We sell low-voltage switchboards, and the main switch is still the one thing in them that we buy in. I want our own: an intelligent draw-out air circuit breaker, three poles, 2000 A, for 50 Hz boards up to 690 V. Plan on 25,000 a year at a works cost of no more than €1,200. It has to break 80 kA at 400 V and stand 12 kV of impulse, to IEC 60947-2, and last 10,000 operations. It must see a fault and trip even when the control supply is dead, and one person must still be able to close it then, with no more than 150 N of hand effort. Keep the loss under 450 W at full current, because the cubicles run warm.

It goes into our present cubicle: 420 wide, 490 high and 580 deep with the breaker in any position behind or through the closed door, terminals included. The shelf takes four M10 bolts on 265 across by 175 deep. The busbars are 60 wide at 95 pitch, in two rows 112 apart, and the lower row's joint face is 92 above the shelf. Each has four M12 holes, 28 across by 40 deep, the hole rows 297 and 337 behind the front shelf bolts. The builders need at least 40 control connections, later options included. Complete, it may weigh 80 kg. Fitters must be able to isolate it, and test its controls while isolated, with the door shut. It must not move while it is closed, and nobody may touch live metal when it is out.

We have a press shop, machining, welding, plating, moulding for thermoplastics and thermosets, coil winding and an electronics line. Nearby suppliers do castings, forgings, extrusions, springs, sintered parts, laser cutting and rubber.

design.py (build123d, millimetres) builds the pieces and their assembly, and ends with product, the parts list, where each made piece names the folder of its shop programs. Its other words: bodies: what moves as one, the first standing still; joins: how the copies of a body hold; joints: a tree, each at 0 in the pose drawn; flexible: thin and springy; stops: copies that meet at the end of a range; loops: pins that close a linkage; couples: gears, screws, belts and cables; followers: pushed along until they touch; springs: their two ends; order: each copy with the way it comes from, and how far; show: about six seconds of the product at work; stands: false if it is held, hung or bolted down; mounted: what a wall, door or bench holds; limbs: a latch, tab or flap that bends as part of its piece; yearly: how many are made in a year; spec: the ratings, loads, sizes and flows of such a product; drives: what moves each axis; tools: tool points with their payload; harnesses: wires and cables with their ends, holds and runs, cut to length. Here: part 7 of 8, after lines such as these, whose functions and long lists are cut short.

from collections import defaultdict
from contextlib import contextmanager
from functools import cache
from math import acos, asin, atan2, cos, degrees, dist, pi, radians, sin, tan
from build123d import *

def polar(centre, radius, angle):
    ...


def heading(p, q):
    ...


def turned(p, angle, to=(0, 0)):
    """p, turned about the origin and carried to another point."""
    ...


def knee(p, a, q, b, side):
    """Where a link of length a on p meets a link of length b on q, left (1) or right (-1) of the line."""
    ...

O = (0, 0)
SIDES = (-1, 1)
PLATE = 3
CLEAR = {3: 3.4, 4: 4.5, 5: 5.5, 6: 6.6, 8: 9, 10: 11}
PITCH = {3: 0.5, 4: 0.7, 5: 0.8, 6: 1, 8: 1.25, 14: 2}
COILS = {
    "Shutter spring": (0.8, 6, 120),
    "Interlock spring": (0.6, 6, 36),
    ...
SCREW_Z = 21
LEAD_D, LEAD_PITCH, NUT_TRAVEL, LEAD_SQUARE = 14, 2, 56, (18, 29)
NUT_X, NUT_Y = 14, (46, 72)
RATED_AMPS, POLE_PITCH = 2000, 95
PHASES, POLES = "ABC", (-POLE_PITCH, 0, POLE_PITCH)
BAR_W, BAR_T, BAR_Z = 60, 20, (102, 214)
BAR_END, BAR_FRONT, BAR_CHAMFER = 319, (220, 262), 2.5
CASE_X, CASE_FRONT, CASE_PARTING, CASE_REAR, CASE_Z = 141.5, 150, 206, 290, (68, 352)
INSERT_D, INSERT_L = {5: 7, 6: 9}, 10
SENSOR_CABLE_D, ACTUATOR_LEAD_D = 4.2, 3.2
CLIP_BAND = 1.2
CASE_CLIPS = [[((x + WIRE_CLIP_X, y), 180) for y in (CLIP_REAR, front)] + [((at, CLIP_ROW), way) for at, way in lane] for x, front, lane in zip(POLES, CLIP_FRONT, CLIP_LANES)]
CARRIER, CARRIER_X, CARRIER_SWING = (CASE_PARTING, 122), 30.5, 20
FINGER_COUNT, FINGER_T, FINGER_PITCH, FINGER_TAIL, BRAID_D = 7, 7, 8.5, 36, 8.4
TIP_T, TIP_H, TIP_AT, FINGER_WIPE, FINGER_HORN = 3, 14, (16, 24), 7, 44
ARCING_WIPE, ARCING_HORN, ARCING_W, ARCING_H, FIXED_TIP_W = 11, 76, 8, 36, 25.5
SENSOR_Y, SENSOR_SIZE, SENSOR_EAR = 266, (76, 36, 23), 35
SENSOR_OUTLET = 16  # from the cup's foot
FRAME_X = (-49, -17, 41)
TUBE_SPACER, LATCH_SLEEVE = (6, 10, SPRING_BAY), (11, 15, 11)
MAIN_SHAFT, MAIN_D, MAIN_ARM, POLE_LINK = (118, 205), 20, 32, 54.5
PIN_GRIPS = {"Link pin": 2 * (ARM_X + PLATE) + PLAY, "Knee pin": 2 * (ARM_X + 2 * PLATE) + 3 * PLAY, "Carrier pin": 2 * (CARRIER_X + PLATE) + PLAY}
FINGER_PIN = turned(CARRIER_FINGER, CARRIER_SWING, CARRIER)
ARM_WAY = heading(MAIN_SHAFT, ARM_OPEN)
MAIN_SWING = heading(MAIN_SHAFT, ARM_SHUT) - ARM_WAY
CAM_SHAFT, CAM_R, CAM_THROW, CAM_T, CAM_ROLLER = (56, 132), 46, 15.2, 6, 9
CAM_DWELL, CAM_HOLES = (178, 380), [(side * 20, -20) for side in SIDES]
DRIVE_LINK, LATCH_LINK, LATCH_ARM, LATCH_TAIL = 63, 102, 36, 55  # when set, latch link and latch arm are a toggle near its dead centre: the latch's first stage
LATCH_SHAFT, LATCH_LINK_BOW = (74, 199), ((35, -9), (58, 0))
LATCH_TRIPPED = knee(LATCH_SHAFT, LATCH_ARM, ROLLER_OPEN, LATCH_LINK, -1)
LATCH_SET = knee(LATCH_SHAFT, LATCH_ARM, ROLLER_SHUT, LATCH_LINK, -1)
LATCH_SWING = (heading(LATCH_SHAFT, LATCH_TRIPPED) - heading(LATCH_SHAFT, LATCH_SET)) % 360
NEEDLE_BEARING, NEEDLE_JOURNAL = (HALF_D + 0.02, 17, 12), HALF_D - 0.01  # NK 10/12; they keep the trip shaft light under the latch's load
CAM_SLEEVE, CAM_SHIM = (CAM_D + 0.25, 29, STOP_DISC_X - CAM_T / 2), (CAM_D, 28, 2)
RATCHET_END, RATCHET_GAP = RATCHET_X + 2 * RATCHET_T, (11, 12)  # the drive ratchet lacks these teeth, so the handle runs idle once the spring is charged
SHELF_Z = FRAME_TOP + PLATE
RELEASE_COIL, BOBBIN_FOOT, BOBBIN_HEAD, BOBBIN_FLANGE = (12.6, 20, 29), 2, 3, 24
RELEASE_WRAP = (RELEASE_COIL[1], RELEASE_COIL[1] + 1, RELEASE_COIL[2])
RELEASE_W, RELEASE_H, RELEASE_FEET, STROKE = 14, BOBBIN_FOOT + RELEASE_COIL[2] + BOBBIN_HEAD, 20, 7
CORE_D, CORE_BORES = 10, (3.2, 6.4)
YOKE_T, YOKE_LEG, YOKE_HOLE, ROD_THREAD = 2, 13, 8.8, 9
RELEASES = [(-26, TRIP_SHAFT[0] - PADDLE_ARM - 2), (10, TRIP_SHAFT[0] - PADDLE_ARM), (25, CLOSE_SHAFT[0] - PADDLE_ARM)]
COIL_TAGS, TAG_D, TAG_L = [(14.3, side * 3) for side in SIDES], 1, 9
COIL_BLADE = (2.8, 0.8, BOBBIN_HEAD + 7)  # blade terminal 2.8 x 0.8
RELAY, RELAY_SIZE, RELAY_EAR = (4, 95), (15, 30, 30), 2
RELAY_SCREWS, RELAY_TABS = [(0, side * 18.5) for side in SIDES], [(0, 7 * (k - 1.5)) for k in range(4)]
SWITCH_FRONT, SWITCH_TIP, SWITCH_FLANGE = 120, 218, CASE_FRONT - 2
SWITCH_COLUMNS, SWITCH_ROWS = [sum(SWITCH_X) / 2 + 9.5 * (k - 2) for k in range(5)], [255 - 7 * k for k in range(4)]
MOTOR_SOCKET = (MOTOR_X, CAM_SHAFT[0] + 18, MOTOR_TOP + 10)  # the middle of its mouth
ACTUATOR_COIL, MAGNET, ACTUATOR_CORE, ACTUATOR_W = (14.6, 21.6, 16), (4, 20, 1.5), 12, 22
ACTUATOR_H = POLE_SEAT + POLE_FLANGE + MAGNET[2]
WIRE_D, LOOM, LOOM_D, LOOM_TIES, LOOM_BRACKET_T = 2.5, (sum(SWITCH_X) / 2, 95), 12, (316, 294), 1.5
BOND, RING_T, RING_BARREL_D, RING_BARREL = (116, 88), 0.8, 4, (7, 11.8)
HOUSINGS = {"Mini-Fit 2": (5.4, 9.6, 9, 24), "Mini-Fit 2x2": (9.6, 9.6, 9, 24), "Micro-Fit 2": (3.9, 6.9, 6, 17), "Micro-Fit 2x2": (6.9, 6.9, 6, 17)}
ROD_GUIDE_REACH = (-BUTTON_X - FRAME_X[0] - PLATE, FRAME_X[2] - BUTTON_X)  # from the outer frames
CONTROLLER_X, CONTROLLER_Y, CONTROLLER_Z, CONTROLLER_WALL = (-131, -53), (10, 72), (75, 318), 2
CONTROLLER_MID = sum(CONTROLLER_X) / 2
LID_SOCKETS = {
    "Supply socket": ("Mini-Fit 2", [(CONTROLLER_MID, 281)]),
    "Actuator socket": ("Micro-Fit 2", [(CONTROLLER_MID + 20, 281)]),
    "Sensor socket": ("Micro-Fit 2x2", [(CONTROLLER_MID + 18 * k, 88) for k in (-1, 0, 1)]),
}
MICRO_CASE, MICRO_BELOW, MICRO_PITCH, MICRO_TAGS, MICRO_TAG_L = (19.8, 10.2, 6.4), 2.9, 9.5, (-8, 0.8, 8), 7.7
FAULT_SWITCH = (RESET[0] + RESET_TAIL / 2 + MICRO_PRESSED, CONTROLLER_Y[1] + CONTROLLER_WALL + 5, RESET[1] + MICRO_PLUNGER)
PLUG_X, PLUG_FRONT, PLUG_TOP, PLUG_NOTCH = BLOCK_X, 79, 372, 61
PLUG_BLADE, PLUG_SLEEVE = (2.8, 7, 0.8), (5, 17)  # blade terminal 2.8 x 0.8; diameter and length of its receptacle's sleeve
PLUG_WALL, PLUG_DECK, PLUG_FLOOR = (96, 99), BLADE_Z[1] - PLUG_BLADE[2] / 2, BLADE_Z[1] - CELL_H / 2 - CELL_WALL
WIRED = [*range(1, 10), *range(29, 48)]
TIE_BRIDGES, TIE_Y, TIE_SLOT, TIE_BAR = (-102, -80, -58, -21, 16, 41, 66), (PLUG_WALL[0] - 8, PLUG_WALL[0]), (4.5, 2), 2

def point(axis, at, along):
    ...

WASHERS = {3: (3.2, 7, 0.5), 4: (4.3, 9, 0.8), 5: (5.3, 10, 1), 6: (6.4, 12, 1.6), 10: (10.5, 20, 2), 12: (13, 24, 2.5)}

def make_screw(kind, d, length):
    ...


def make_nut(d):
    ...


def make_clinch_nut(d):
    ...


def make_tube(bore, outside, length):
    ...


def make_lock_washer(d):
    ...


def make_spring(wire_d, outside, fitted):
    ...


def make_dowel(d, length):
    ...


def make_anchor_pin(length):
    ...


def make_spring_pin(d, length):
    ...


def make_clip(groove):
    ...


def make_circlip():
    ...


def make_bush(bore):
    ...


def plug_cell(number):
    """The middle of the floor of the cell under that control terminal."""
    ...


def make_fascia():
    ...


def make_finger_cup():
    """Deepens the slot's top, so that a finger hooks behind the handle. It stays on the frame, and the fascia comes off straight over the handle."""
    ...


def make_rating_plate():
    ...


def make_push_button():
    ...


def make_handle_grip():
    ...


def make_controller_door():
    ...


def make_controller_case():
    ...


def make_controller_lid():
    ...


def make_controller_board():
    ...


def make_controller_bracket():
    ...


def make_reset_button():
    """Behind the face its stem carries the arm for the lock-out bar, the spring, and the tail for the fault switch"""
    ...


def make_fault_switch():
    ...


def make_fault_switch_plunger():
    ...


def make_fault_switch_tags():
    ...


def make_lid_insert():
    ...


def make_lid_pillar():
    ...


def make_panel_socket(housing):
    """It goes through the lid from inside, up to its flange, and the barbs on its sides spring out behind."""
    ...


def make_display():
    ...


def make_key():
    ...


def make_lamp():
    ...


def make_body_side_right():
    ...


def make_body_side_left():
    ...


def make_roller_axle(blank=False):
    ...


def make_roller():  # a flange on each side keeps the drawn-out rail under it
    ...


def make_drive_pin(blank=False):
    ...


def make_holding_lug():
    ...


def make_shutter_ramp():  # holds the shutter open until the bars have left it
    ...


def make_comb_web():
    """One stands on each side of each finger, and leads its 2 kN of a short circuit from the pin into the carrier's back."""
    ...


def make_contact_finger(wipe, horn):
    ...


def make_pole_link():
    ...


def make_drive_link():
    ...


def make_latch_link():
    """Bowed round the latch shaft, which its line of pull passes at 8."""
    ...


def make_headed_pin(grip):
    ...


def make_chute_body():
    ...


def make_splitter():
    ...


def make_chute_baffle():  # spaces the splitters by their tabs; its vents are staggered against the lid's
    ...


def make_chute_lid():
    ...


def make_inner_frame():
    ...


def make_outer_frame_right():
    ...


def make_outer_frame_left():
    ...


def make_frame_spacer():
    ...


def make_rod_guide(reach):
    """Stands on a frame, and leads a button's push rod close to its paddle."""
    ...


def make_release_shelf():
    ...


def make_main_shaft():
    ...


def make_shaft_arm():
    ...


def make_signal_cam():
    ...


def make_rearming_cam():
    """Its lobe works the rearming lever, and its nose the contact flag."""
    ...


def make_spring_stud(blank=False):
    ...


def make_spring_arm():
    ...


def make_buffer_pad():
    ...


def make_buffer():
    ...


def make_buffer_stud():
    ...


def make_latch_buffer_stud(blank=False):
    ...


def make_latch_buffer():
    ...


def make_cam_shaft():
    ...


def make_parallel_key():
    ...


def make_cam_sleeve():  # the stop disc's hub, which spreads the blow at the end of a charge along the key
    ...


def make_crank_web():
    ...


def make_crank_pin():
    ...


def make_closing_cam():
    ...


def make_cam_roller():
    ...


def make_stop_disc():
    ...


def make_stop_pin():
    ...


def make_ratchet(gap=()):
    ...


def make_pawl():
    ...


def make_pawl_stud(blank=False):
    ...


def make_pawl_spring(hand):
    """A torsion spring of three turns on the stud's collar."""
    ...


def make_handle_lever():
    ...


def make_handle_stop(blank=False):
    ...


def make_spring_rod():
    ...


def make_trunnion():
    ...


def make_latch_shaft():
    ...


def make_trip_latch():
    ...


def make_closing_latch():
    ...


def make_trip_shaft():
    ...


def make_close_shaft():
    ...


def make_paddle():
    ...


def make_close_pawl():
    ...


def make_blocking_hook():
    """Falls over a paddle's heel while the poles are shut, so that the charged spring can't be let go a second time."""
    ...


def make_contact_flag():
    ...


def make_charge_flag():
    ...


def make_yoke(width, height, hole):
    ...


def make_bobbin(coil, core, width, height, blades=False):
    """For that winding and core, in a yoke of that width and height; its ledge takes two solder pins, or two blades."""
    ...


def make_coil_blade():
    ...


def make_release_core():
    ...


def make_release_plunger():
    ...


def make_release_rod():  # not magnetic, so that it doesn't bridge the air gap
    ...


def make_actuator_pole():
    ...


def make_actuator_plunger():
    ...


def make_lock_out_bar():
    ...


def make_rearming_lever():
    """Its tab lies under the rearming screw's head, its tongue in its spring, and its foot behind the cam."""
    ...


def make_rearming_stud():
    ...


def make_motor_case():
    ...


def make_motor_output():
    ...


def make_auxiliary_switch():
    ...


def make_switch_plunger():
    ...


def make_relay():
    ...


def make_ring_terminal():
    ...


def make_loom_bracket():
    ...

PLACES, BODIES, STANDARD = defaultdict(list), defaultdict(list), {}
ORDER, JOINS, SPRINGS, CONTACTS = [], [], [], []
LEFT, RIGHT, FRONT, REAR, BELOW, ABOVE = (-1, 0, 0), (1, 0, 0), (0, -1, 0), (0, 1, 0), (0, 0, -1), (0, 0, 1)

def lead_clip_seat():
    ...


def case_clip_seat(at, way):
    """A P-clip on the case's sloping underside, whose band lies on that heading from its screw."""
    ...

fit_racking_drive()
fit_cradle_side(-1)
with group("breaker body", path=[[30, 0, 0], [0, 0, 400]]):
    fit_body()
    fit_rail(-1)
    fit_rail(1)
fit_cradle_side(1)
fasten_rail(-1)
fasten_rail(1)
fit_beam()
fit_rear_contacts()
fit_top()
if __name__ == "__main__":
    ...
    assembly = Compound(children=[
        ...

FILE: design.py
        *[place * make_comb_web() for place in PLACES["Comb web"]],  # Comb web
        *[place * make_headed_pin(PIN_GRIPS["Carrier pin"]) for place in PLACES["Carrier pin"]],  # Carrier pin
        *[place * make_dowel(10, 80) for place in PLACES["Carrier pivot"]],  # Carrier pivot
        *[place * make_contact_finger(FINGER_WIPE, FINGER_HORN) for place in PLACES["Contact finger"]],  # Contact finger
        *[place * make_contact_finger(ARCING_WIPE, ARCING_HORN) for place in PLACES["Arcing finger"]],  # Arcing finger
        *[place * make_spring(*COILS["Contact spring"]) for place in PLACES["Contact spring"]],  # Contact spring
        *[place * make_pole_link() for place in PLACES["Pole link"]],  # Pole link
        *[place * make_chute_body() for place in PLACES["Chute body"]],  # Chute body
        *[place * make_splitter() for place in PLACES["Splitter"]],  # Splitter
        *[place * make_chute_baffle() for place in PLACES["Chute baffle"]],  # Chute baffle
        *[place * make_chute_lid() for place in PLACES["Chute lid"]],  # Chute lid
        *[place * make_body_side_left() for place in PLACES["Body side left"]],  # Body side left
        *[place * make_body_side_right() for place in PLACES["Body side right"]],  # Body side right
        *[place * make_roller_axle() for place in PLACES["Roller axle"]],  # Roller axle
        *[place * make_roller() for place in PLACES["Roller"]],  # Roller
        *[place * make_drive_pin() for place in PLACES["Drive pin"]],  # Drive pin
        *[place * make_holding_lug() for place in PLACES["Holding lug"]],  # Holding lug
        *[place * make_shutter_ramp() for place in PLACES["Shutter ramp"]],  # Shutter ramp
        *[place * make_spring_stud() for place in PLACES["Spring stud"]],  # Spring stud
        *[place * make_buffer_stud() for place in PLACES["Buffer stud"]],  # Buffer stud
        *[place * make_buffer() for place in PLACES["Buffer"]],  # Buffer
        *[place * make_latch_buffer_stud() for place in PLACES["Latch buffer stud"]],  # Latch buffer stud
        *[place * make_latch_buffer() for place in PLACES["Latch buffer"]],  # Latch buffer
        *[place * make_spring(*COILS["Opening spring"]) for place in PLACES["Opening spring"]],  # Opening spring
        *[place * make_main_shaft() for place in PLACES["Main shaft"]],  # Main shaft
        *[place * make_shaft_arm() for place in PLACES["Shaft arm"]],  # Shaft arm
        *[place * make_spring_arm() for place in PLACES["Spring arm"]],  # Spring arm
        *[place * make_buffer_pad() for place in PLACES["Buffer pad"]],  # Buffer pad
        *[place * make_signal_cam() for place in PLACES["Signal cam"]],  # Signal cam
        *[place * make_rearming_cam() for place in PLACES["Rearming cam"]],  # Rearming cam
        *[place * make_headed_pin(PIN_GRIPS["Link pin"]) for place in PLACES["Link pin"]],  # Link pin
        *[place * make_headed_pin(PIN_GRIPS["Knee pin"]) for place in PLACES["Knee pin"]],  # Knee pin
        *[place * make_inner_frame() for place in PLACES["Inner frame"]],  # Inner frame
        *[place * make_outer_frame_left() for place in PLACES["Outer frame left"]],  # Outer frame left
        *[place * make_outer_frame_right() for place in PLACES["Outer frame right"]],  # Outer frame right
        *[place * make_frame_spacer() for place in PLACES["Frame spacer"]],  # Frame spacer
        *[place * make_rod_guide(ROD_GUIDE_REACH[0]) for place in PLACES["Open rod guide"]],  # Open rod guide
        *[place * make_rod_guide(ROD_GUIDE_REACH[1]) for place in PLACES["Close rod guide"]],  # Close rod guide
        *[place * make_tube(*TUBE_SPACER) for place in PLACES["Tube spacer"]],  # Tube spacer
        *[place * make_cam_shaft() for place in PLACES["Cam shaft"]],  # Cam shaft
        *[place * make_crank_web() for place in PLACES["Crank web"]],  # Crank web
        *[place * make_crank_pin() for place in PLACES["Crank pin"]],  # Crank pin
        *[place * make_tube(*CAM_SHIM) for place in PLACES["Cam shim"]],  # Cam shim
        *[place * make_parallel_key() for place in PLACES["Parallel key"]],  # Parallel key
        *[place * make_closing_cam() for place in PLACES["Closing cam"]],  # Closing cam
        *[place * make_cam_sleeve() for place in PLACES["Cam sleeve"]],  # Cam sleeve
        *[place * make_stop_disc() for place in PLACES["Stop disc"]],  # Stop disc
        *[place * make_stop_pin() for place in PLACES["Stop pin"]],  # Stop pin
        *[place * make_ratchet() for place in PLACES["Ratchet"]],  # Ratchet
        *[place * make_ratchet(RATCHET_GAP) for place in PLACES["Drive ratchet"]],  # Drive ratchet
        *[place * make_cam_roller() for place in PLACES["Cam roller"]],  # Cam roller
        *[place * make_drive_link() for place in PLACES["Drive link"]],  # Drive link
        *[place * make_latch_link() for place in PLACES["Latch link"]],  # Latch link
        *[place * make_trip_latch() for place in PLACES["Trip latch"]],  # Trip latch
        *[place * make_closing_latch() for place in PLACES["Closing latch"]],  # Closing latch
        *[place * make_latch_shaft() for place in PLACES["Latch shaft"]],  # Latch shaft
        *[place * make_tube(*LATCH_SLEEVE) for place in PLACES["Latch sleeve"]],  # Latch sleeve
        *[place * make_spring(*COILS["Trip latch spring"]) for place in PLACES["Trip latch spring"]],  # Trip latch spring
        *[place * make_spring(*COILS["Latch spring"]) for place in PLACES["Latch spring"]],  # Latch spring
        *[place * make_trip_shaft() for place in PLACES["Trip shaft"]],  # Trip shaft
        *[place * make_close_shaft() for place in PLACES["Close shaft"]],  # Close shaft
        *[place * make_paddle() for place in PLACES["Paddle"]],  # Paddle
        *[place * make_close_pawl() for place in PLACES["Close pawl"]],  # Close pawl
        *[place * make_spring(*COILS["Return spring"]) for place in PLACES["Return spring"]],  # Return spring
        *[place * make_spring_rod() for place in PLACES["Spring rod"]],  # Spring rod
        *[place * make_spring(*COILS["Closing spring"]) for place in PLACES["Closing spring"]],  # Closing spring
        *[place * make_trunnion() for place in PLACES["Trunnion"]],  # Trunnion
        *[place * make_handle_lever() for place in PLACES["Handle lever"]],  # Handle lever
        *[place * make_bush(12) for place in PLACES["Handle hub"]],  # Handle hub
        *[place * make_handle_grip() for place in PLACES["Handle grip"]],  # Handle grip
        *[place * make_spring(*COILS["Handle spring"]) for place in PLACES["Handle spring"]],  # Handle spring
        *[place * make_handle_stop() for place in PLACES["Handle stop"]],  # Handle stop
        *[place * make_blocking_hook() for place in PLACES["Blocking hook"]],  # Blocking hook
        *[place * make_pawl() for place in PLACES["Pawl"]],  # Pawl
        *[place * make_pawl_stud() for place in PLACES["Pawl stud"]],  # Pawl stud
        *[place * make_pawl_spring(-1) for place in PLACES["Pawl spring left"]],  # Pawl spring left
        *[place * make_pawl_spring(1) for place in PLACES["Pawl spring right"]],  # Pawl spring right
        *[place * make_contact_flag() for place in PLACES["Contact flag"]],  # Contact flag
        *[place * make_charge_flag() for place in PLACES["Charge flag"]],  # Charge flag
        *[place * make_release_shelf() for place in PLACES["Release shelf"]],  # Release shelf
        *[place * make_yoke(RELEASE_W, RELEASE_H, YOKE_HOLE) for place in PLACES["Release yoke"]],  # Release yoke
        *[place * make_bobbin(RELEASE_COIL, CORE_D, RELEASE_W, RELEASE_H, blades=True) for place in PLACES["Release bobbin"]],  # Release bobbin
        *[place * make_dowel(TAG_D, TAG_L) for place in PLACES["Coil tag"]],  # Coil tag
        *[place * make_coil_blade() for place in PLACES["Coil blade"]],  # Coil blade
        *[place * make_tube(*RELEASE_COIL) for place in PLACES["Release winding"]],  # Release winding
        *[place * make_tube(*RELEASE_WRAP) for place in PLACES["Release wrap"]],  # Release wrap
        *[place * make_release_core() for place in PLACES["Release core"]],  # Release core
        *[place * make_release_plunger() for place in PLACES["Release plunger"]],  # Release plunger
        *[place * make_release_rod() for place in PLACES["Release rod"]],  # Release rod
        *[place * make_yoke(ACTUATOR_W, ACTUATOR_H, CLEAR[3]) for place in PLACES["Actuator yoke"]],  # Actuator yoke
        *[place * make_bobbin(ACTUATOR_COIL, ACTUATOR_CORE, ACTUATOR_W, ACTUATOR_H) for place in PLACES["Actuator bobbin"]],  # Actuator bobbin
        *[place * make_tube(*ACTUATOR_COIL) for place in PLACES["Actuator winding"]],  # Actuator winding
        *[place * make_actuator_pole() for place in PLACES["Actuator pole"]],  # Actuator pole
        *[place * make_tube(*MAGNET) for place in PLACES["Actuator magnet"]],  # Actuator magnet
        *[place * make_actuator_plunger() for place in PLACES["Actuator plunger"]],  # Actuator plunger
        *[place * make_spring(*COILS["Actuator spring"]) for place in PLACES["Actuator spring"]],  # Actuator spring
        *[place * make_lock_out_bar() for place in PLACES["Lock-out bar"]],  # Lock-out bar
        *[place * make_rearming_lever() for place in PLACES["Rearming lever"]],  # Rearming lever
        *[place * make_rearming_stud() for place in PLACES["Rearming stud"]],  # Rearming stud
        *[place * make_spring(*COILS["Rearming spring"]) for place in PLACES["Rearming spring"]],  # Rearming spring
        *[place * make_screw("ISO7045", 3, 30) for place in PLACES["Rearming screw"]],  # Rearming screw
        *[place * make_motor_case() for place in PLACES["Motor case"]],  # Motor case
        *[place * make_motor_output() for place in PLACES["Motor output"]],  # Motor output
        *[place * make_auxiliary_switch() for place in PLACES["Auxiliary switch"]],  # Auxiliary switch
        *[place * make_switch_plunger() for place in PLACES["Switch plunger"]],  # Switch plunger
        *[place * make_relay() for place in PLACES["Anti-pump relay"]],  # Anti-pump relay
        *[place * make_ring_terminal() for place in PLACES["Ring terminal"]],  # Ring terminal
        *[place * make_loom_bracket() for place in PLACES["Loom bracket"]],  # Loom bracket
        *[place * make_fascia() for place in PLACES["Fascia"]],  # Fascia
        *[place * make_finger_cup() for place in PLACES["Finger cup"]],  # Finger cup
        *[place * make_rating_plate() for place in PLACES["Rating plate"]],  # Rating plate
        *[place * make_push_button() for place in PLACES["Open button"]],  # Open button
        *[place * make_push_button() for place in PLACES["Close button"]],  # Close button
        *[place * make_controller_door() for place in PLACES["Controller door"]],  # Controller door
        *[place * make_controller_case() for place in PLACES["Controller case"]],  # Controller case
        *[place * make_controller_lid() for place in PLACES["Controller lid"]],  # Controller lid
        *[place * make_lid_insert() for place in PLACES["Lid insert"]],  # Lid insert
        *[place * make_lid_pillar() for place in PLACES["Lid pillar"]],  # Lid pillar
        *[place * make_panel_socket(LID_SOCKETS["Supply socket"][0]) for place in PLACES["Supply socket"]],  # Supply socket
        *[place * make_panel_socket(LID_SOCKETS["Actuator socket"][0]) for place in PLACES["Actuator socket"]],  # Actuator socket
        *[place * make_panel_socket(LID_SOCKETS["Sensor socket"][0]) for place in PLACES["Sensor socket"]],  # Sensor socket
        *[place * make_controller_bracket() for place in PLACES["Controller bracket"]],  # Controller bracket
        *[place * make_controller_board() for place in PLACES["Controller board"]],  # Controller board
        *[place * make_reset_button() for place in PLACES["Reset button"]],  # Reset button
        *[place * make_spring(*COILS["Reset spring"]) for place in PLACES["Reset spring"]],  # Reset spring
        *[place * make_fault_switch() for place in PLACES["Fault switch"]],  # Fault switch
        *[place * make_fault_switch_plunger() for place in PLACES["Fault switch plunger"]],  # Fault switch plunger
        *[place * make_fault_switch_tags() for place in PLACES["Fault switch tags"]],  # Fault switch tags
        *[place * make_display() for place in PLACES["Display"]],  # Display
        *[place * make_key() for place in PLACES["Key"]],  # Key
        *[place * make_lamp() for place in PLACES["Lamp"]],  # Lamp
        *[place * make_anchor_pin(12) for place in PLACES["Anchor pin 4x12"]],  # Anchor pin 4x12
        *[place * make_anchor_pin(16) for place in PLACES["Anchor pin 4x16"]],  # Anchor pin 4x16
        *[place * make_anchor_pin(25) for place in PLACES["Anchor pin 4x25"]],  # Anchor pin 4x25
        *[place * make_anchor_pin(30) for place in PLACES["Anchor pin 4x30"]],  # Anchor pin 4x30
        *[place * make_anchor_pin(40) for place in PLACES["Anchor pin 4x40"]],  # Anchor pin 4x40
        *[place * make_screw("ISO4017", 6, 10) for place in PLACES["Bolt M6x10"]],  # Bolt M6x10
        *[place * make_screw("ISO4017", 6, 14) for place in PLACES["Bolt M6x14"]],  # Bolt M6x14
        *[place * make_screw("ISO4017", 6, 20) for place in PLACES["Bolt M6x20"]],  # Bolt M6x20
        *[place * make_screw("ISO4017", 8, 12) for place in PLACES["Bolt M8x12"]],  # Bolt M8x12
        *[place * make_screw("ISO4017", 8, 16) for place in PLACES["Bolt M8x16"]],  # Bolt M8x16
        *[place * make_screw("ISO4017", 10, 20) for place in PLACES["Bolt M10x20"]],  # Bolt M10x20
        *[place * make_bush(10) for place in PLACES["Bush 10"]],  # Bush 10
        *[place * make_bush(12) for place in PLACES["Bush 12"]],  # Bush 12
        *[place * make_bush(16) for place in PLACES["Bush 16"]],  # Bush 16

        *[place * make_bush(20) for place in PLACES["Bush 20"]],  # Bush 20
        *[place * make_screw("ISO7380", 4, 10) for place in PLACES["Button screw M4x10"]],  # Button screw M4x10
        *[place * make_screw("ISO7380", 5, 12) for place in PLACES["Button screw M5x12"]],  # Button screw M5x12
        *[place * make_screw("ISO7380", 5, 45) for place in PLACES["Button screw M5x45"]],  # Button screw M5x45
        *[place * make_screw("ISO7380", 6, 12) for place in PLACES["Button screw M6x12"]],  # Button screw M6x12
        *[place * make_screw("ISO4762", 5, 20) for place in PLACES["Cap screw M5x20"]],  # Cap screw M5x20
        *[place * make_screw("ISO4762", 6, 12) for place in PLACES["Cap screw M6x12"]],  # Cap screw M6x12
        *[place * make_screw("ISO4762", 6, 20) for place in PLACES["Cap screw M6x20"]],  # Cap screw M6x20
        *[place * make_screw("ISO4762", 6, 130) for place in PLACES["Cap screw M6x130"]],  # Cap screw M6x130
        *[place * make_circlip() for place in PLACES["Circlip"]],  # Circlip
        *[place * make_clinch_nut(4) for place in PLACES["Clinch nut M4"]],  # Clinch nut M4
        *[place * make_clinch_nut(6) for place in PLACES["Clinch nut M6"]],  # Clinch nut M6
        *[place * make_dowel(4, 40) for place in PLACES["Dowel 4x40"]],  # Dowel 4x40
        *[place * make_clip(5) for place in PLACES["E-clip 5"]],  # E-clip 5
        *[place * make_clip(6) for place in PLACES["E-clip 6"]],  # E-clip 6
        *[place * make_clip(8) for place in PLACES["E-clip 8"]],  # E-clip 8
        *[place * make_clip(9) for place in PLACES["E-clip 9"]],  # E-clip 9
        *[place * make_lock_washer(4) for place in PLACES["Lock washer M4"]],  # Lock washer M4
        *[place * make_lock_washer(10) for place in PLACES["Lock washer M10"]],  # Lock washer M10
        *[place * make_tube(*NEEDLE_BEARING) for place in PLACES["Needle bearing"]],  # Needle bearing
        *[place * make_nut(4) for place in PLACES["Nut M4"]],  # Nut M4
        *[place * make_nut(6) for place in PLACES["Nut M6"]],  # Nut M6
        *[place * make_nut(10) for place in PLACES["Nut M10"]],  # Nut M10
        *[place * make_screw("ISO7045", 3, 5) for place in PLACES["Pan screw M3x5"]],  # Pan screw M3x5
        *[place * make_screw("ISO7045", 3, 6) for place in PLACES["Pan screw M3x6"]],  # Pan screw M3x6
        *[place * make_screw("ISO7045", 3, 16) for place in PLACES["Pan screw M3x16"]],  # Pan screw M3x16
        *[place * make_screw("ISO7045", 4, 5) for place in PLACES["Pan screw M4x5"]],  # Pan screw M4x5
        *[place * make_screw("ISO7045", 4, 6) for place in PLACES["Pan screw M4x6"]],  # Pan screw M4x6
        *[place * make_screw("ISO7045", 4, 8) for place in PLACES["Pan screw M4x8"]],  # Pan screw M4x8
        *[place * make_screw("ISO7045", 4, 10) for place in PLACES["Pan screw M4x10"]],  # Pan screw M4x10
        *[place * make_screw("ISO7045", 5, 6) for place in PLACES["Pan screw M5x6"]],  # Pan screw M5x6
        *[place * make_screw("ISO7045", 5, 8) for place in PLACES["Pan screw M5x8"]],  # Pan screw M5x8
        *[place * make_screw("ISO7045", 5, 10) for place in PLACES["Pan screw M5x10"]],  # Pan screw M5x10
        *[place * make_screw("ISO7045", 5, 12) for place in PLACES["Pan screw M5x12"]],  # Pan screw M5x12
        *[place * make_screw("ISO7045", 5, 20) for place in PLACES["Pan screw M5x20"]],  # Pan screw M5x20
        *[place * make_screw("ISO7045", 5, 30) for place in PLACES["Pan screw M5x30"]],  # Pan screw M5x30
        *[place * make_spring_pin(2, 8) for place in PLACES["Spring pin 2x8"]],  # Spring pin 2x8
        *[place * make_spring_pin(3, 12) for place in PLACES["Spring pin 3x12"]],  # Spring pin 3x12
        *[place * make_spring_pin(3, 14) for place in PLACES["Spring pin 3x14"]],  # Spring pin 3x14
        *[place * make_spring_pin(3, 18) for place in PLACES["Spring pin 3x18"]],  # Spring pin 3x18
        *[place * make_spring_pin(4, 16) for place in PLACES["Spring pin 4x16"]],  # Spring pin 4x16
        *[place * make_spring_pin(4, 60) for place in PLACES["Spring pin 4x60"]],  # Spring pin 4x60
        *[place * make_spring_pin(5, 24) for place in PLACES["Spring pin 5x24"]],  # Spring pin 5x24
        *[place * make_screw("TAPPING", 2.2, 13) for place in PLACES["Tapping screw 2.2x13"]],  # Tapping screw 2.2x13
        *[place * make_screw("TAPPING", 2.9, 8) for place in PLACES["Tapping screw 2.9x8"]],  # Tapping screw 2.9x8
        *[place * make_screw("TAPPING", 4.2, 9.5) for place in PLACES["Tapping screw 4.2x9.5"]],  # Tapping screw 4.2x9.5
        *[place * make_screw("TAPPING", 4.2, 13) for place in PLACES["Tapping screw 4.2x13"]],  # Tapping screw 4.2x13
        *[place * make_screw("TAPPING", 4.2, 16) for place in PLACES["Tapping screw 4.2x16"]],  # Tapping screw 4.2x16
        *[place * make_screw("TAPPING", 4.8, 13) for place in PLACES["Tapping screw 4.8x13"]],  # Tapping screw 4.8x13
        *[place * make_tube(*WASHERS[3]) for place in PLACES["Washer M3"]],  # Washer M3
        *[place * make_tube(*WASHERS[4]) for place in PLACES["Washer M4"]],  # Washer M4
        *[place * make_tube(*WASHERS[5]) for place in PLACES["Washer M5"]],  # Washer M5
        *[place * make_tube(*WASHERS[6]) for place in PLACES["Washer M6"]],  # Washer M6
        *[place * make_tube(*WASHERS[10]) for place in PLACES["Washer M10"]],  # Washer M10
        *[place * make_tube(*WASHERS[12]) for place in PLACES["Washer M12"]],  # Washer M12
    ])


STEEL = ("mild steel S235", "zinc steel")
YELLOW = ("mild steel S235", "#b9b694 zinc steel, yellow passivated")
STRONG = ("structural steel S355", "zinc steel")
BLACK_ZINC = (STRONG[0], "#202022 zinc steel, black passivated")
SHEET = ("steel DC01", "zinc steel")
NICKELLED = ("steel DC01", "nickel")
TURNED = ("free-cutting steel 11SMnPb30", "zinc steel")
HEADED = ("cold-heading steel C10C", "zinc steel")
SHAFT = ("steel C45", "zinc steel")
STAINLESS = ("stainless steel 304", "stainless steel")
HARD = ("case-hardening steel 16MnCr5", "blackened steel")
SINTERED = ("sintered steel", "blackened steel")
SPRING = ("spring steel", "blackened steel")
COPPER = ("copper ETP", "silver")
ARC_PROOF = ("tungsten-copper contact", "copper")
WINDING = ("copper winding", "copper")
THERMOSET = ("BMC", "#232323 plastic")
CHUTE = ("BMC", "#8a8c88 plastic")
LAMINATE = ("GPO-3 laminate", "#8e2320 plastic")
FORMER = ("PBT-GF30 V0", "black plastic")
NYLON = ("PA6-GF30 V0", "black plastic")
BLACK = ("PC-ABS V0", "#161618 plastic")
PALE = ("ABS", "#b4b5b3 plastic")
RUBBER = ("rubber NBR", "black rubber")  # 90 Shore A
MOTOR = "gear motor 230 V 85 W, 8 rpm, 30 N m, with freewheel, limit switch, suppression capacitor and socket Mini-Fit 2x2"
AUXILIARY = "auxiliary switch, two make, two break and four changeover contacts, 6 A 250 V"
MICROSWITCH = "subminiature microswitch 20 x 10 x 6.4, 5 A 250 V, blades 2.8"


def made(folder, stock, **more):
    return {"folder": folder, "material": stock[0], "finish": stock[1], **more}


def thread(male, d, start, end, axis="z", at=O):
    return {"male": male, "d": d, "pitch": PITCH[d], "from": point(axis, at, start), "to": point(axis, at, end)}


def hinge(body, on, at, swing=None, x=0, **more):
    return {"name": body, "type": "hinge", "on": on, "moves": body, "at": [x, *at], "axis": RIGHT, **({"range": swing} if swing else {}), **more}


def slide(body, on, at, axis, travel, back=0, **more):
    return {"name": body, "type": "slide", "on": on, "moves": body, "at": at, "axis": axis, "range": [back, travel], **more}


def stop(joint, at, *between):
    return {"joint": joint, "at": at, "between": between}


def loop(first, second, at, x=0):
    return {"between": [first, second], "at": [x, *at], "axis": RIGHT}


def follower(joint, toward, *between):
    return {"joint": joint, "between": between, **({"toward": toward} if toward else {"pushed": True})}


# The wiring rides on the breaker body, and the secondary plug's wipers are its only way to the cradle

CONTROL_WIRE, CONTACT_WIRE, BOARD = "0.75 mm2", "1 mm2", "Controller board-1"
PULSED = 3  # amps of a release coil
PLUG_FITTED, CONTROLLER_FITTED, BOARD_FITTED = "Plug receptacle-1", "@controller", "Lid pillar-1"
TRUNK_Y, TRUNK_TOP = sum(TIE_Y) / 2, PLUG_FLOOR - TIE_SLOT[1] - TIE_BAR
TRUNK_TIES = [f"t{k}" for k in range(len(TIE_BRIDGES))]
# The tie at which each terminal's wire joins the loom
JOINS_AT = {number: tie for tie, numbers in (
    ("t0", (1, 2)), ("t1", range(3, 7)), ("t2", range(7, 10)), ("t4", (31, 32)), ("t5", (29, 30)), ("t6", range(33, 36)), ("upper", range(36, 48))) for number in numbers}
# Free lengths, by the end or tie to which each run leads
FREE = {
    **dict(zip(WIRED, (58, 50, 65, 56, 57, 49, 65, 60, 60, 60, 46, 60, 55, 65, 50, 60, 78, 83, 68, 77, 67, 76, 67, 76, 68, 78, 73, 83))),
    "upper": 49, "fault": 70, "relay": 34, "closing": 55, "shunt": 86, "motor": 65, "aux1": 70, "aux2": 65, "aux3": 65, "aux4": 65, "aux5": 70,
    "supply": 95, "clip": 60, "trip": 66, "stud": 130,
    "A0": 57, "B0": 57, "C0": 57, "B2": 64, "C2": 47, "plug A": 99, "plug B": 103, "plug C": 84, "front": 49, "rear": 52,
    "J1": 75, "J2": 95, "J3": 100, "J5": 55, "lid A": 70, "lid B": 65, "lid C": 70,
}


def bundle(wires):
    return 1.2 * WIRE_D * wires ** 0.5


def trunk_tie(k, wires):
    return {"tie": "Secondary plug-1", "at": (TIE_BRIDGES[k], TRUNK_Y, TRUNK_TOP - bundle(wires) / 2), "along": RIGHT}


def drop_tie(k, wires):
    return {"tie": "Loom bracket-1", "at": (LOOM[0], LOOM[1] + LOOM_D / 2 - bundle(wires) / 2, LOOM_TIES[k]), "along": BELOW}


def run(start, end, *points, cover=None, length=None):
    via = [start, FREE[end] if length is None else length, *points, end]
    return {"via": via, "cover": cover} if cover else via


def taut(start, end, holds):
    return run(start, end, length=round(dist(holds[start]["at"], holds[end]["at"]) + 0.1, 1))


def blade_end(number):
    """The receptacle in the cell under that control terminal."""
    x, y, z = plug_cell(number)
    return {"on": f"{'Upper' if number % 2 else 'Lower'} plug contact-{(number + 1) // 2}", "drawn": f"Plug receptacle-{WIRED.index(number) + 1}",
            "by": "spade 2.8", "at": (x, y - PLUG_SLEEVE[1], z), "out": FRONT}


def blade_run(number, holds, cover=None):
    """Forward out of its cell, down behind the fascia, and back under the plug to its tie."""
    (x, _, z), tie = plug_cell(number), JOINS_AT[number]
    (to, y, level), front = holds[tie]["at"], PLUG_FRONT - (11 if number % 2 else 8.5)
    if tie == "upper":
        points = (x, front, z - 9), ((x + to) / 2, PLUG_FRONT + 3, level + 22), (to + (x - to) / 8, y, level + 7)
    else:
        points = (x, front, (z + level) / 2), (x, PLUG_FRONT, level - (1 if number % 2 else 4)), (to + (6 if x > to else -6), y - 1, level)
    return run(f"XT{number}", tie, *points, cover=cover, length=FREE[number])


def socket_end(name, k=0, **more):
    """The plug that goes into a socket of the controller's lid."""
    housing, places = LID_SOCKETS[name]
    return {"on": f"{name}-{k + 1}", "by": housing, "at": point("y", places[k], CONTROLLER_Y[1] + HOUSINGS[housing][3] / 2), "out": REAR, "row": RIGHT, **more}


def socket_tail(name, mates, k=0):
    """Where that socket's own wires leave it, inside the controller."""
    housing, places = LID_SOCKETS[name]
    return {"on": "Controller lid-1", "drawn": f"{name}-{k + 1}", "by": housing, "at": point("y", places[k], CONTROLLER_Y[1] - HOUSINGS[housing][3] / 2), "out": FRONT, "mates": mates}


def coil_end(k):
    """Flag receptacles on the two blades of that release coil."""
    (x, y), z = RELEASES[k], SHELF_Z + BOBBIN_FOOT + RELEASE_COIL[2] + COIL_BLADE[2] - 2
    pins = {str(n): (x + out, y + along, z) for n, (out, along) in enumerate(COIL_TAGS, 1)}
    return {"on": f"Coil blade-{2 * k - 1}", "by": "flag 2.8", "at": (x + COIL_TAGS[0][0], y, z), "out": RIGHT, "pins": pins}


def control_loom():
    """Each row of the auxiliary switch has a plain contact in columns 1 and 2, and a changeover contact in columns 3 to 5."""
    wires = [
        *[(f"XT{3 + k}", f"XT{3 + k}.1", f"fault.{pin}", "grey", 5) for k, pin in enumerate(("NO", "COM", "NC"))],
        *[(f"XT{6 + k}", f"XT{6 + k}.1", f"aux{1 + k % 2}.{3 + k // 2}", "grey", 6) for k in range(4)],
        ("XT29", "XT29.1", "shunt.1", "red", PULSED), ("SHUNT", "shunt.2", "aux1.1", "red", PULSED), ("XT30", "XT30.1", "aux2.1", "red", PULSED),
        ("XT31", "XT31.1", "relay.1", "red", PULSED), ("XT32", "XT32.1", "relay.2", "red", PULSED),
        ("PULSE", "relay.3", "closing.1", "red", PULSED), ("CLOSE", "closing.2", "aux1.2", "red", PULSED), ("PULSE RETURN", "aux2.2", "relay.4", "red", PULSED),
        *[(f"XT{33 + k}", f"XT{33 + k}.1", f"motor.{1 + k}", "black", 0.4) for k in range(3)],
        *[(f"XT{36 + k}", f"XT{36 + k}.1", f"aux{3 + k % 3}.{1 + k // 3}", "grey", 6) for k in range(12)],
    ]
    holds = {**{TRUNK_TIES[k]: trunk_tie(k, count) for k, count in enumerate((4, 4, 4, 8, 10, 11), 1)}, "upper": drop_tie(0, 23), "lower": drop_tie(1, 20)}
    (x, y, z), grip, numbers = FAULT_SWITCH, 3, WIRED[2:]
    root, level = (x + MICRO_BELOW + grip, y + MICRO_CASE[2] / 2), holds["t4"]["at"][2]
    ends = {
        **{f"XT{number}": blade_end(number) for number in numbers},
        "fault": {"on": "Fault switch tags-1", "by": "spade 2.8", "at": (*root, z), "out": RIGHT, "pins": {pin: (*root, z - at) for pin, at in zip(("COM", "NO", "NC"), MICRO_TAGS)}},
        "shunt": coil_end(1),
        "closing": coil_end(2),
        "relay": {"on": "Anti-pump relay-1", "by": "spade 4.8", "at": (*RELAY, SHELF_Z + RELAY_SIZE[2] + grip), "out": ABOVE, "row": REAR, "pitch": RELAY_TABS[1][1] - RELAY_TABS[0][1]},
        "motor": {"on": "Motor case-1", "by": "Mini-Fit 2x2", "at": MOTOR_SOCKET, "out": ABOVE, "row": RIGHT},
        **{f"aux{k}": {"on": "Auxiliary switch-1", "by": "spade 4.8", "at": (at, SWITCH_FRONT - grip, sum(SWITCH_ROWS) / 4), "out": FRONT, "row": BELOW, "pitch": SWITCH_ROWS[0] - SWITCH_ROWS[1]}
           for k, at in enumerate(SWITCH_COLUMNS, 1)},
    }
    runs = [
        *[blade_run(number, holds) for number in numbers],
        *[taut(start, end, holds) for start, end in zip(TRUNK_TIES[1:], TRUNK_TIES[2:])],
        run("t6", "upper", (84, TRUNK_Y + 1, 339)),
        taut("upper", "lower", holds),
        run("t1", "fault", (-66, 90, 345), (-54, 85, 322)),
        run("t4", "relay", (7, TRUNK_Y + 1, level - 6)),
        run("t5", "closing", (57, 86, 335)),
        run("t5", "shunt", (55, 84, 344), (48, 69, 331), (40, 52, 321)),
        run("upper", "motor", (94, 88, 303), (102, 77, 287)),
        *[run("lower", f"aux{k}", ((at + LOOM[0]) / 2, 92, 277), (at, 90, 258)) for k, at in enumerate(SWITCH_COLUMNS, 1)],
    ]
    return {"name": "Control loom", "after": PLUG_FITTED, "ends": ends, "holds": holds, "runs": runs,
            "wires": [[net, start, end, f"{CONTACT_WIRE if amps > PULSED else CONTROL_WIRE} {colour}", amps] for net, start, end, colour, amps in wires]}


def supply_wires(start, end):
    return [[net, start(k), end(k), f"{CONTROL_WIRE} {colour}", 0.1] for k, (net, colour) in enumerate((("LINE", "brown"), ("NEUTRAL", "blue")), 1)]


def controller_supply():
    holds, (x, z) = {"t0": trunk_tie(0, 2)}, LID_SOCKETS["Supply socket"][1][0]
    return {"name": "Controller supply", "after": PLUG_FITTED, "ends": {"XT1": blade_end(1), "XT2": blade_end(2), "supply": socket_end("Supply socket")}, "holds": holds,
            "runs": [blade_run(1, holds, "white sleeve"), blade_run(2, holds, "white sleeve"), run("t0", "supply", (x, TRUNK_Y + 8, 340), (x, 106, z + 14), cover="sleeve")],
            "wires": supply_wires(lambda k: f"XT{k}.1", lambda k: f"supply.{k}")}


def actuator_wires(start, end):
    return [[net, f"{start}.{k}", f"{end}.{k}", f"AWG22 {colour}", 0.8] for k, (net, colour) in enumerate((("+24V", "red"), ("COIL", "blue")), 1)]


def actuator_lead():
    """Soldered to the coil's pins, and clipped to the shelf before that goes on the mechanism."""
    (x, y), (out, along), (to, level) = RELEASES[0], COIL_TAGS[1], LID_SOCKETS["Actuator socket"][1][0]
    z, clip = SHELF_Z + BOBBIN_FOOT + ACTUATOR_COIL[2] + TAG_L, tuple((lead_clip_seat() * Pos(0, 0, ACTUATOR_LEAD_D / 2 + CLIP_BAND)).position)
    return {"name": "Actuator lead", "after": "Lead clip-1",
            "ends": {"coil": {"on": "Actuator bobbin-1", "by": "solder", "at": (x - out, y, z), "out": ABOVE, "row": FRONT, "pitch": 2 * along},
                     "trip": socket_end("Actuator socket", after=CONTROLLER_FITTED)},
            "holds": {"clip": {"by": "Lead clip-1", "at": clip, "along": REAR}},
            "runs": [run("coil", "clip", (x - out, y + 8, z + 13), (x - out, y + 17, z), (clip[0], y + 18, clip[2] + 6)),
                     {**run("clip", "trip", (-48, 79, clip[2]), (-57, 84, level + 2), (-58, 99, level), (to + 7, 106, level), (to, 100, level), cover="sleeve"), "dressed": True}],
            "wires": actuator_wires("coil", "trip")}


def sensor_cores(k):
    """Net, and its pin on the board, of the sensor's pair and the transformer's pair of that pole."""
    return (f"IN{k + 1}", f"J3.{2 * k + 1}", "yellow", 0.001), ("MID", f"J3.{2 * k + 2}", "white", 0.001), (f"CT{2 * k}", f"J5.{2 * k + 1}", "brown", 0.2), (f"CT{2 * k + 1}", f"J5.{2 * k + 2}", "black", 0.2)


def sensor_cable(k):
    """Potted in its sensor, and sleeved at the plug in the colour of its phase."""
    x, axis = POLES[k], Pos(0, 0, SENSOR_CABLE_D / 2 + CLIP_BAND)
    seats, first = [case_clip_seat(*clip) for clip in CASE_CLIPS[k]], sum(map(len, CASE_CLIPS[:k])) + 1
    holds = {f"{PHASES[k]}{n}": {"by": f"Wire clip-{first + n}", "at": tuple((seat * axis).position), "along": tuple(Plane(seat).y_dir)} for n, seat in enumerate(seats)}
    stops, plug = ["sensor", *holds], f"plug {PHASES[k]}"
    lane = ([(-104, 135, 71)], [(-76, 153, 66), (-88, 120, 80)], [(-62, 136, 66), (-72, 113, 80)])[k]
    return {"name": f"Sensor cable {PHASES[k]}", "after": "Wire clip-1",
            "ends": {"sensor": {"on": f"Sensor cup-{k + 1}", "by": "lead", "at": (x, SENSOR_Y + SENSOR_OUTLET, BAR_Z[0] - SENSOR_SIZE[1] / 2), "out": BELOW},
                     plug: socket_end("Sensor socket", k, after=CONTROLLER_FITTED, keyed=f"{('yellow', 'green', 'red')[k]} marker sleeve, for phase {PHASES[k]}")},
            "holds": holds, "runs": [*[run(start, end) if end in FREE else taut(start, end, holds) for start, end in zip(stops, stops[1:])], run(stops[-1], plug, *lane)],
            "cables": [{"kind": "2x2x0.25 PTFE cable, twisted pairs", "d": SENSOR_CABLE_D, "from": "sensor", "to": plug,
                        "cores": [[net, str(n), str(n), colour, amps] for n, (net, _, colour, amps) in enumerate(sensor_cores(k), 1)]}]}


def controller_tails():
    """From the board to the sockets; long enough to be plugged before the lid shuts."""
    tail = lambda name, ref, end, points, wires: {"name": name, "after": BOARD_FITTED, "ends": {ref: {"board": BOARD, "ref": ref}, "lid": end}, "wires": wires,
                                                  "runs": [run(ref, "lid", *points, cover="twisted", length=FREE[ref])]}
    yield tail("Supply tail", "J1", socket_tail("Supply socket", "Controller supply.supply"), [(-100, 44, 293), (-119, 48, 286), (-104, 52, 279)], supply_wires(lambda k: f"J1.{k}", lambda k: f"lid.{k}"))
    yield tail("Actuator tail", "J2", socket_tail("Actuator socket", "Actuator lead.trip"), [(-69, 39, 264), (-70, 47, 240), (-72, 55, 268)], actuator_wires("J2", "lid"))
    yield {"name": "Sensor tails", "after": BOARD_FITTED,
           "ends": {**{ref: {"board": BOARD, "ref": ref, "keyed": f"{colour} housing"} for ref, colour in (("J3", "white"), ("J5", "red"))},
                    **{f"lid {pole}": socket_tail("Sensor socket", f"Sensor cable {pole}.plug {pole}", k) for k, pole in enumerate(PHASES)}},
           "holds": {"fork": {"at": (CONTROLLER_MID, 54, 145), "along": BELOW}},
           "runs": [run("J3", "fork", (CONTROLLER_MID + 12, 42, 116), (CONTROLLER_MID + 14, 42, 152), (CONTROLLER_MID + 5, 49, 162), cover="twisted", length=FREE["J3"]),
                    run("J5", "fork", (CONTROLLER_MID, 38, 146), (CONTROLLER_MID, 46, 160), cover="twisted", length=FREE["J5"]),
                    *[run("fork", f"lid {pole}", (x, 53, z + 14), cover="twisted") for pole, (x, z) in zip(PHASES, LID_SOCKETS["Sensor socket"][1])]],
           "wires": [[net, pin, f"lid {pole}.{n}", f"AWG24 {colour}", amps] for k, pole in enumerate(PHASES) for n, (net, pin, colour, amps) in enumerate(sensor_cores(k), 1)]}


def earth_bond():
    (y, z), out = BOND, RING_BARREL_D / 2
    ring = lambda k, on, x: {"on": on, "drawn": f"Ring terminal-{k}", "by": "ring M4", "at": (x, y, z + RING_BARREL[1]), "out": ABOVE, "after": f"Ring terminal-{k}"}
    return {"name": "Earth bond", "after": "Ring terminal-1",
            "ends": {"frame": ring(1, "Outer frame right-1", FRAME_X[2] + PLATE + out), "stud": ring(2, "Body side right-1", CASE_X - out)},
            "runs": [run("frame", "stud", (64, y, z + 36), (122, y, z + 36))], "wires": [["PE", "frame.1", "stud.1", "2.5 mm2 green-yellow"]]}


def braids(k):
    """Two to a finger. Their compacted ends are welded to the fingers on the bench, and to the lower bar while the case is open."""
    pole, ends, runs, cables = PHASES[k], {}, [], []
    for _, finger, x, *_ in CONTACTS[k * FINGER_COUNT:(k + 1) * FINGER_COUNT]:
        for side, row in zip(SIDES, ("front", "rear")):
            foot, tail = f"{finger} {row} foot", f"{finger} {row} tail"
            ends[foot] = {"on": f"Lower bar-{k + 1}", "by": "weld", "at": (x, BAR_FRONT[0] + BRAID_D * (1 + side / 2), BAR_Z[0] + BAR_T / 2), "out": ABOVE, "after": f"@moving contact {pole}"}
            ends[tail] = {"on": BODIES[finger][0], "by": "weld", "at": (x, *turned((side * 5, -FINGER_TAIL), CARRIER_SWING, FINGER_PIN)), "out": (0, *polar(O, 1, CARRIER_SWING - 90))}
            runs.append(run(foot, tail, length=FREE[row]))
            cables.append({"kind": "1x55 bare copper braid, flex", "d": BRAID_D, "from": foot, "to": tail,
                           "cores": [[f"L{k + 1}", "1", "1", "copper", round(RATED_AMPS / FINGER_COUNT / len(SIDES))]]})
    return {"name": f"Braids {pole}", "after": f"Pole link-{k + 1}", "ends": ends, "runs": runs, "cables": cables}


def closing(cam):
    """The linkage while the cam's flank drives the roller round the set latch."""
    flank = polar(CAM_SHAFT, CAM_THROW, CAM_DWELL[1] + cam)
    roller = knee(flank, CAM_R - CAM_THROW + CAM_ROLLER, LATCH_SET, LATCH_LINK, -1)
    shaft = heading(MAIN_SHAFT, knee(MAIN_SHAFT, MAIN_ARM, roller, DRIVE_LINK, 1)) - ARM_WAY
    return {"cam shaft": cam, "trip latch": -LATCH_SWING, "main shaft": max(shaft, 0)}


def tripping(share):
    """The linkage while the roller runs down the cam's dwell and the freed latch gives way; the rearming lever lifts the actuator's plunger."""
    shaft = MAIN_SWING * (1 - share)
    roller = knee(CAM_SHAFT, CAM_R + CAM_ROLLER, polar(MAIN_SHAFT, MAIN_ARM, ARM_WAY + shaft), DRIVE_LINK, -1)
    eye = knee(LATCH_SHAFT, LATCH_ARM, roller, LATCH_LINK, -1)
    return {"trip latch": heading(eye, LATCH_SHAFT) - heading(LATCH_TRIPPED, LATCH_SHAFT), "main shaft": shaft, "trip actuator": STROKE * (1 - share) ** 1.5}


RACKED_OUT = 360 * NUT_TRAVEL / LEAD_PITCH
SHUT = {"trip latch": -LATCH_SWING, "main shaft": MAIN_SWING}

product = {
    "name": "Draw-out air circuit breaker, 2000 A, three poles",
    "yearly": 25000,
    "pieces": {
        "Base": made("base", YELLOW),
        "Cradle side left": made("cradle_side_left", YELLOW),
        "Cradle side right": made("cradle_side_right", YELLOW),
        "Top plate": made("top_plate", YELLOW),
        "Earth contact": made("earth_contact", ("phosphor bronze", "silver")),
        "Rail": made("rail", STRONG),
        "Rail grip left": made("rail_grip_left", PALE),
        "Rail grip right": made("rail_grip_right", PALE),
        "Rail cap left": made("rail_cap_left", PALE),
        "Rail cap right": made("rail_cap_right", PALE),
        "Rail stud": made("rail_stud", TURNED),
        "Upper guide": made("upper_guide", STEEL),
        "Guide cap": made("guide_cap", PALE),
        "Guide spacer": {"bought": "steel spacer M6 x 3, bore 6.4, outside 12", "material": "steel", "finish": "zinc steel"},
        "Pivot stud": made("pivot_stud", HEADED),
        "Sector stud": made("sector_stud", HEADED),
        "Stud plate": made("stud_plate", STRONG),
        "Spring post": made("spring_post", TURNED),
        "Beam": made("beam", BLACK),
        "Dial": made("dial", ("ABS", "#d8cfa4 plastic")),
        "Blanking plug": made("blanking_plug", ("PA6", BLACK[1])),
        "Padlock slide": made("padlock_slide", ("mild steel S235", "#b39a5a zinc steel, yellow passivated")),
        "Locking blade": made("locking_blade", SHEET),
        "Blade sleeve": {"bought": "nylon spacer sleeve M6 x 24, bore 6.2, outside 10", "material": "PA6", "finish": "white plastic"},
        "Crank grip": made("crank_grip", TURNED),
        "Crank arm": made("crank_arm", STRONG),
        "Crank shank": made("crank_shank", SHAFT),
        "Lead screw": made("lead_screw", SHAFT, threads=[thread(True, LEAD_D, NUT_Y[0], NUT_Y[1] + NUT_TRAVEL)]),
        "Thrust collar": made("thrust_collar", TURNED),
        "Nut block": made("nut_block", ("brass CW617N", "brass"), threads=[thread(False, LEAD_D, *NUT_Y, "y", (0, SCREW_Z))]),
        "Rack": made("rack", SHAFT),
        "Screw bracket": made("screw_bracket", STRONG),
        "Shaft stay": made("shaft_stay", STRONG),
        "Cross shaft": made("cross_shaft", SHAFT),
        "Pinion": made("pinion", SINTERED),
        "Racking sector": made("racking_sector", (SHAFT[0], HARD[1])),
        "Indicator rod": made("indicator_rod", STEEL),
        "Indicator fork": made("indicator_fork", SHEET),
        "Interlock cam": made("interlock_cam", STEEL),
        "Interlock bar": made("interlock_bar", STRONG),
        "Interlock guide": made("shutter_guide", NYLON),
        "Interlock spring": made("interlock_spring", SPRING),
        "Rear insulator": made("rear_insulator", THERMOSET),
        "Terminal": made("terminal", COPPER),
        "Terminal bracket": made("terminal_bracket", STAINLESS),
        "Bridge finger": made("bridge_finger", COPPER),
        "Bridge spring": made("bridge_spring", ("stainless spring steel 301", "stainless steel"), flexible=True),
        "Screen": made("screen", LAMINATE),
        "Shutter": made("shutter", LAMINATE),
        "Shutter guide": made("shutter_guide", NYLON),
        "Shutter lever": made("shutter_lever", STEEL),
        "Lever pin": made("lever_pin", TURNED),
        "Shutter spring": made("shutter_spring", SPRING),
        "Terminal block": made("terminal_block", (NYLON[0], "#33363d plastic")),
        "Terminal guard": made("terminal_guard", NYLON),
        "Front terminal strip": made("front_terminal_strip", ("brass C260", "nickel")),
        "Rear terminal strip": made("rear_terminal_strip", ("brass C260", "nickel")),
        "Wire clamp": made("wire_clamp", SHEET),
        "Secondary plug": made("secondary_plug", NYLON),
        "Upper plug contact": made("upper_plug_contact", ("beryllium copper", "silver"), flexible=True),
        "Lower plug contact": made("lower_plug_contact", ("beryllium copper", "silver"), flexible=True),
        "Plug receptacle": {"bought": "insulated crimp receptacle 2.8 x 0.8, for 0.5 to 1 mm2", "material": "brass", "finish": "white plastic", "grams": 0.5},
        "Rear case": made("rear_case", THERMOSET),
        "Front case": made("front_case", THERMOSET),
        "Insert": {"bought": "knurled brass mould-in insert M6 x 10, DIN 16903", "material": "brass", "finish": "brass", "threads": [{"male": False, "d": 6, "pitch": PITCH[6], "from": [0, 0, 0], "to": [0, 0, INSERT_L]}]},
        "Chute insert": {"bought": "knurled brass mould-in insert M5 x 10, DIN 16903", "material": "brass", "finish": "brass", "threads": [thread(False, 5, 0, INSERT_L)]},
        "Bolt sleeve": made("bolt_sleeve", ("filament-wound GRP", "#b9b06a plastic")),
        "Screw cap": made("screw_cap", ("silicone", "#b8281e rubber")),
        "Wire clip": {"bought": "nylon P-clip 4.2 mm, 10 wide, M4, heat-stabilised, black", "material": "pa6", "finish": "black plastic", "grams": 0.6, "flexible": True},
        "Lead clip": {"bought": "nylon P-clip 3.2 mm, 8 wide, M3, black", "material": "pa6", "finish": "black plastic", "grams": 0.3, "flexible": True},
        "Lower bar": made("lower_bar", COPPER),
        "Upper bar": made("upper_bar", COPPER),
        "Bar block": made("bar_block", COPPER),
        "Fixed tip": made("fixed_tip", ("silver contact AgSnO2", "silver")),
        "Moving tip": made("moving_tip", ("silver contact AgNi", "silver")),
        "Fixed arcing tip": made("fixed_arcing_tip", ARC_PROOF),
        "Arcing tip": made("arcing_tip", ARC_PROOF),
        "Arc runner": made("arc_runner", NICKELLED),
        "Sensor cup": made("sensor_cup", FORMER),
        "Sensor former": made("sensor_former", FORMER),
        "Sensor winding": made("sensor_winding", WINDING),
        "Supply core": made("supply_core", ("grain-oriented electrical steel", "steel")),
        "Supply winding": made("supply_winding", WINDING),
        "Sensor potting": made("sensor_potting", ("cast epoxy", "black plastic")),
        "Carrier": made("carrier", THERMOSET),
        "Carrier cheek": made("carrier_cheek", STAINLESS),
        "Comb web": made("comb_web", STAINLESS),
        "Carrier pin": made("carrier_pin", ("stainless steel 420", STAINLESS[1])),
        "Carrier pivot": {"bought": "ISO2338 10x80"},
        "Contact finger": made("contact_finger", COPPER),
        "Arcing finger": made("arcing_finger", COPPER),
        "Contact spring": made("contact_spring", SPRING),
        "Pole link": made("pole_link", ("SMC", "black plastic")),
        "Chute body": made("chute_body", CHUTE),
        "Splitter": made("splitter", NICKELLED),
        "Chute baffle": made("chute_baffle", LAMINATE),
        "Chute lid": made("chute_lid", CHUTE),
        "Body side left": made("body_side_left", YELLOW),
        "Body side right": made("body_side_right", YELLOW),
        "Roller axle": made("roller_axle", HEADED, set=True),
        "Roller": made("roller", SHAFT),
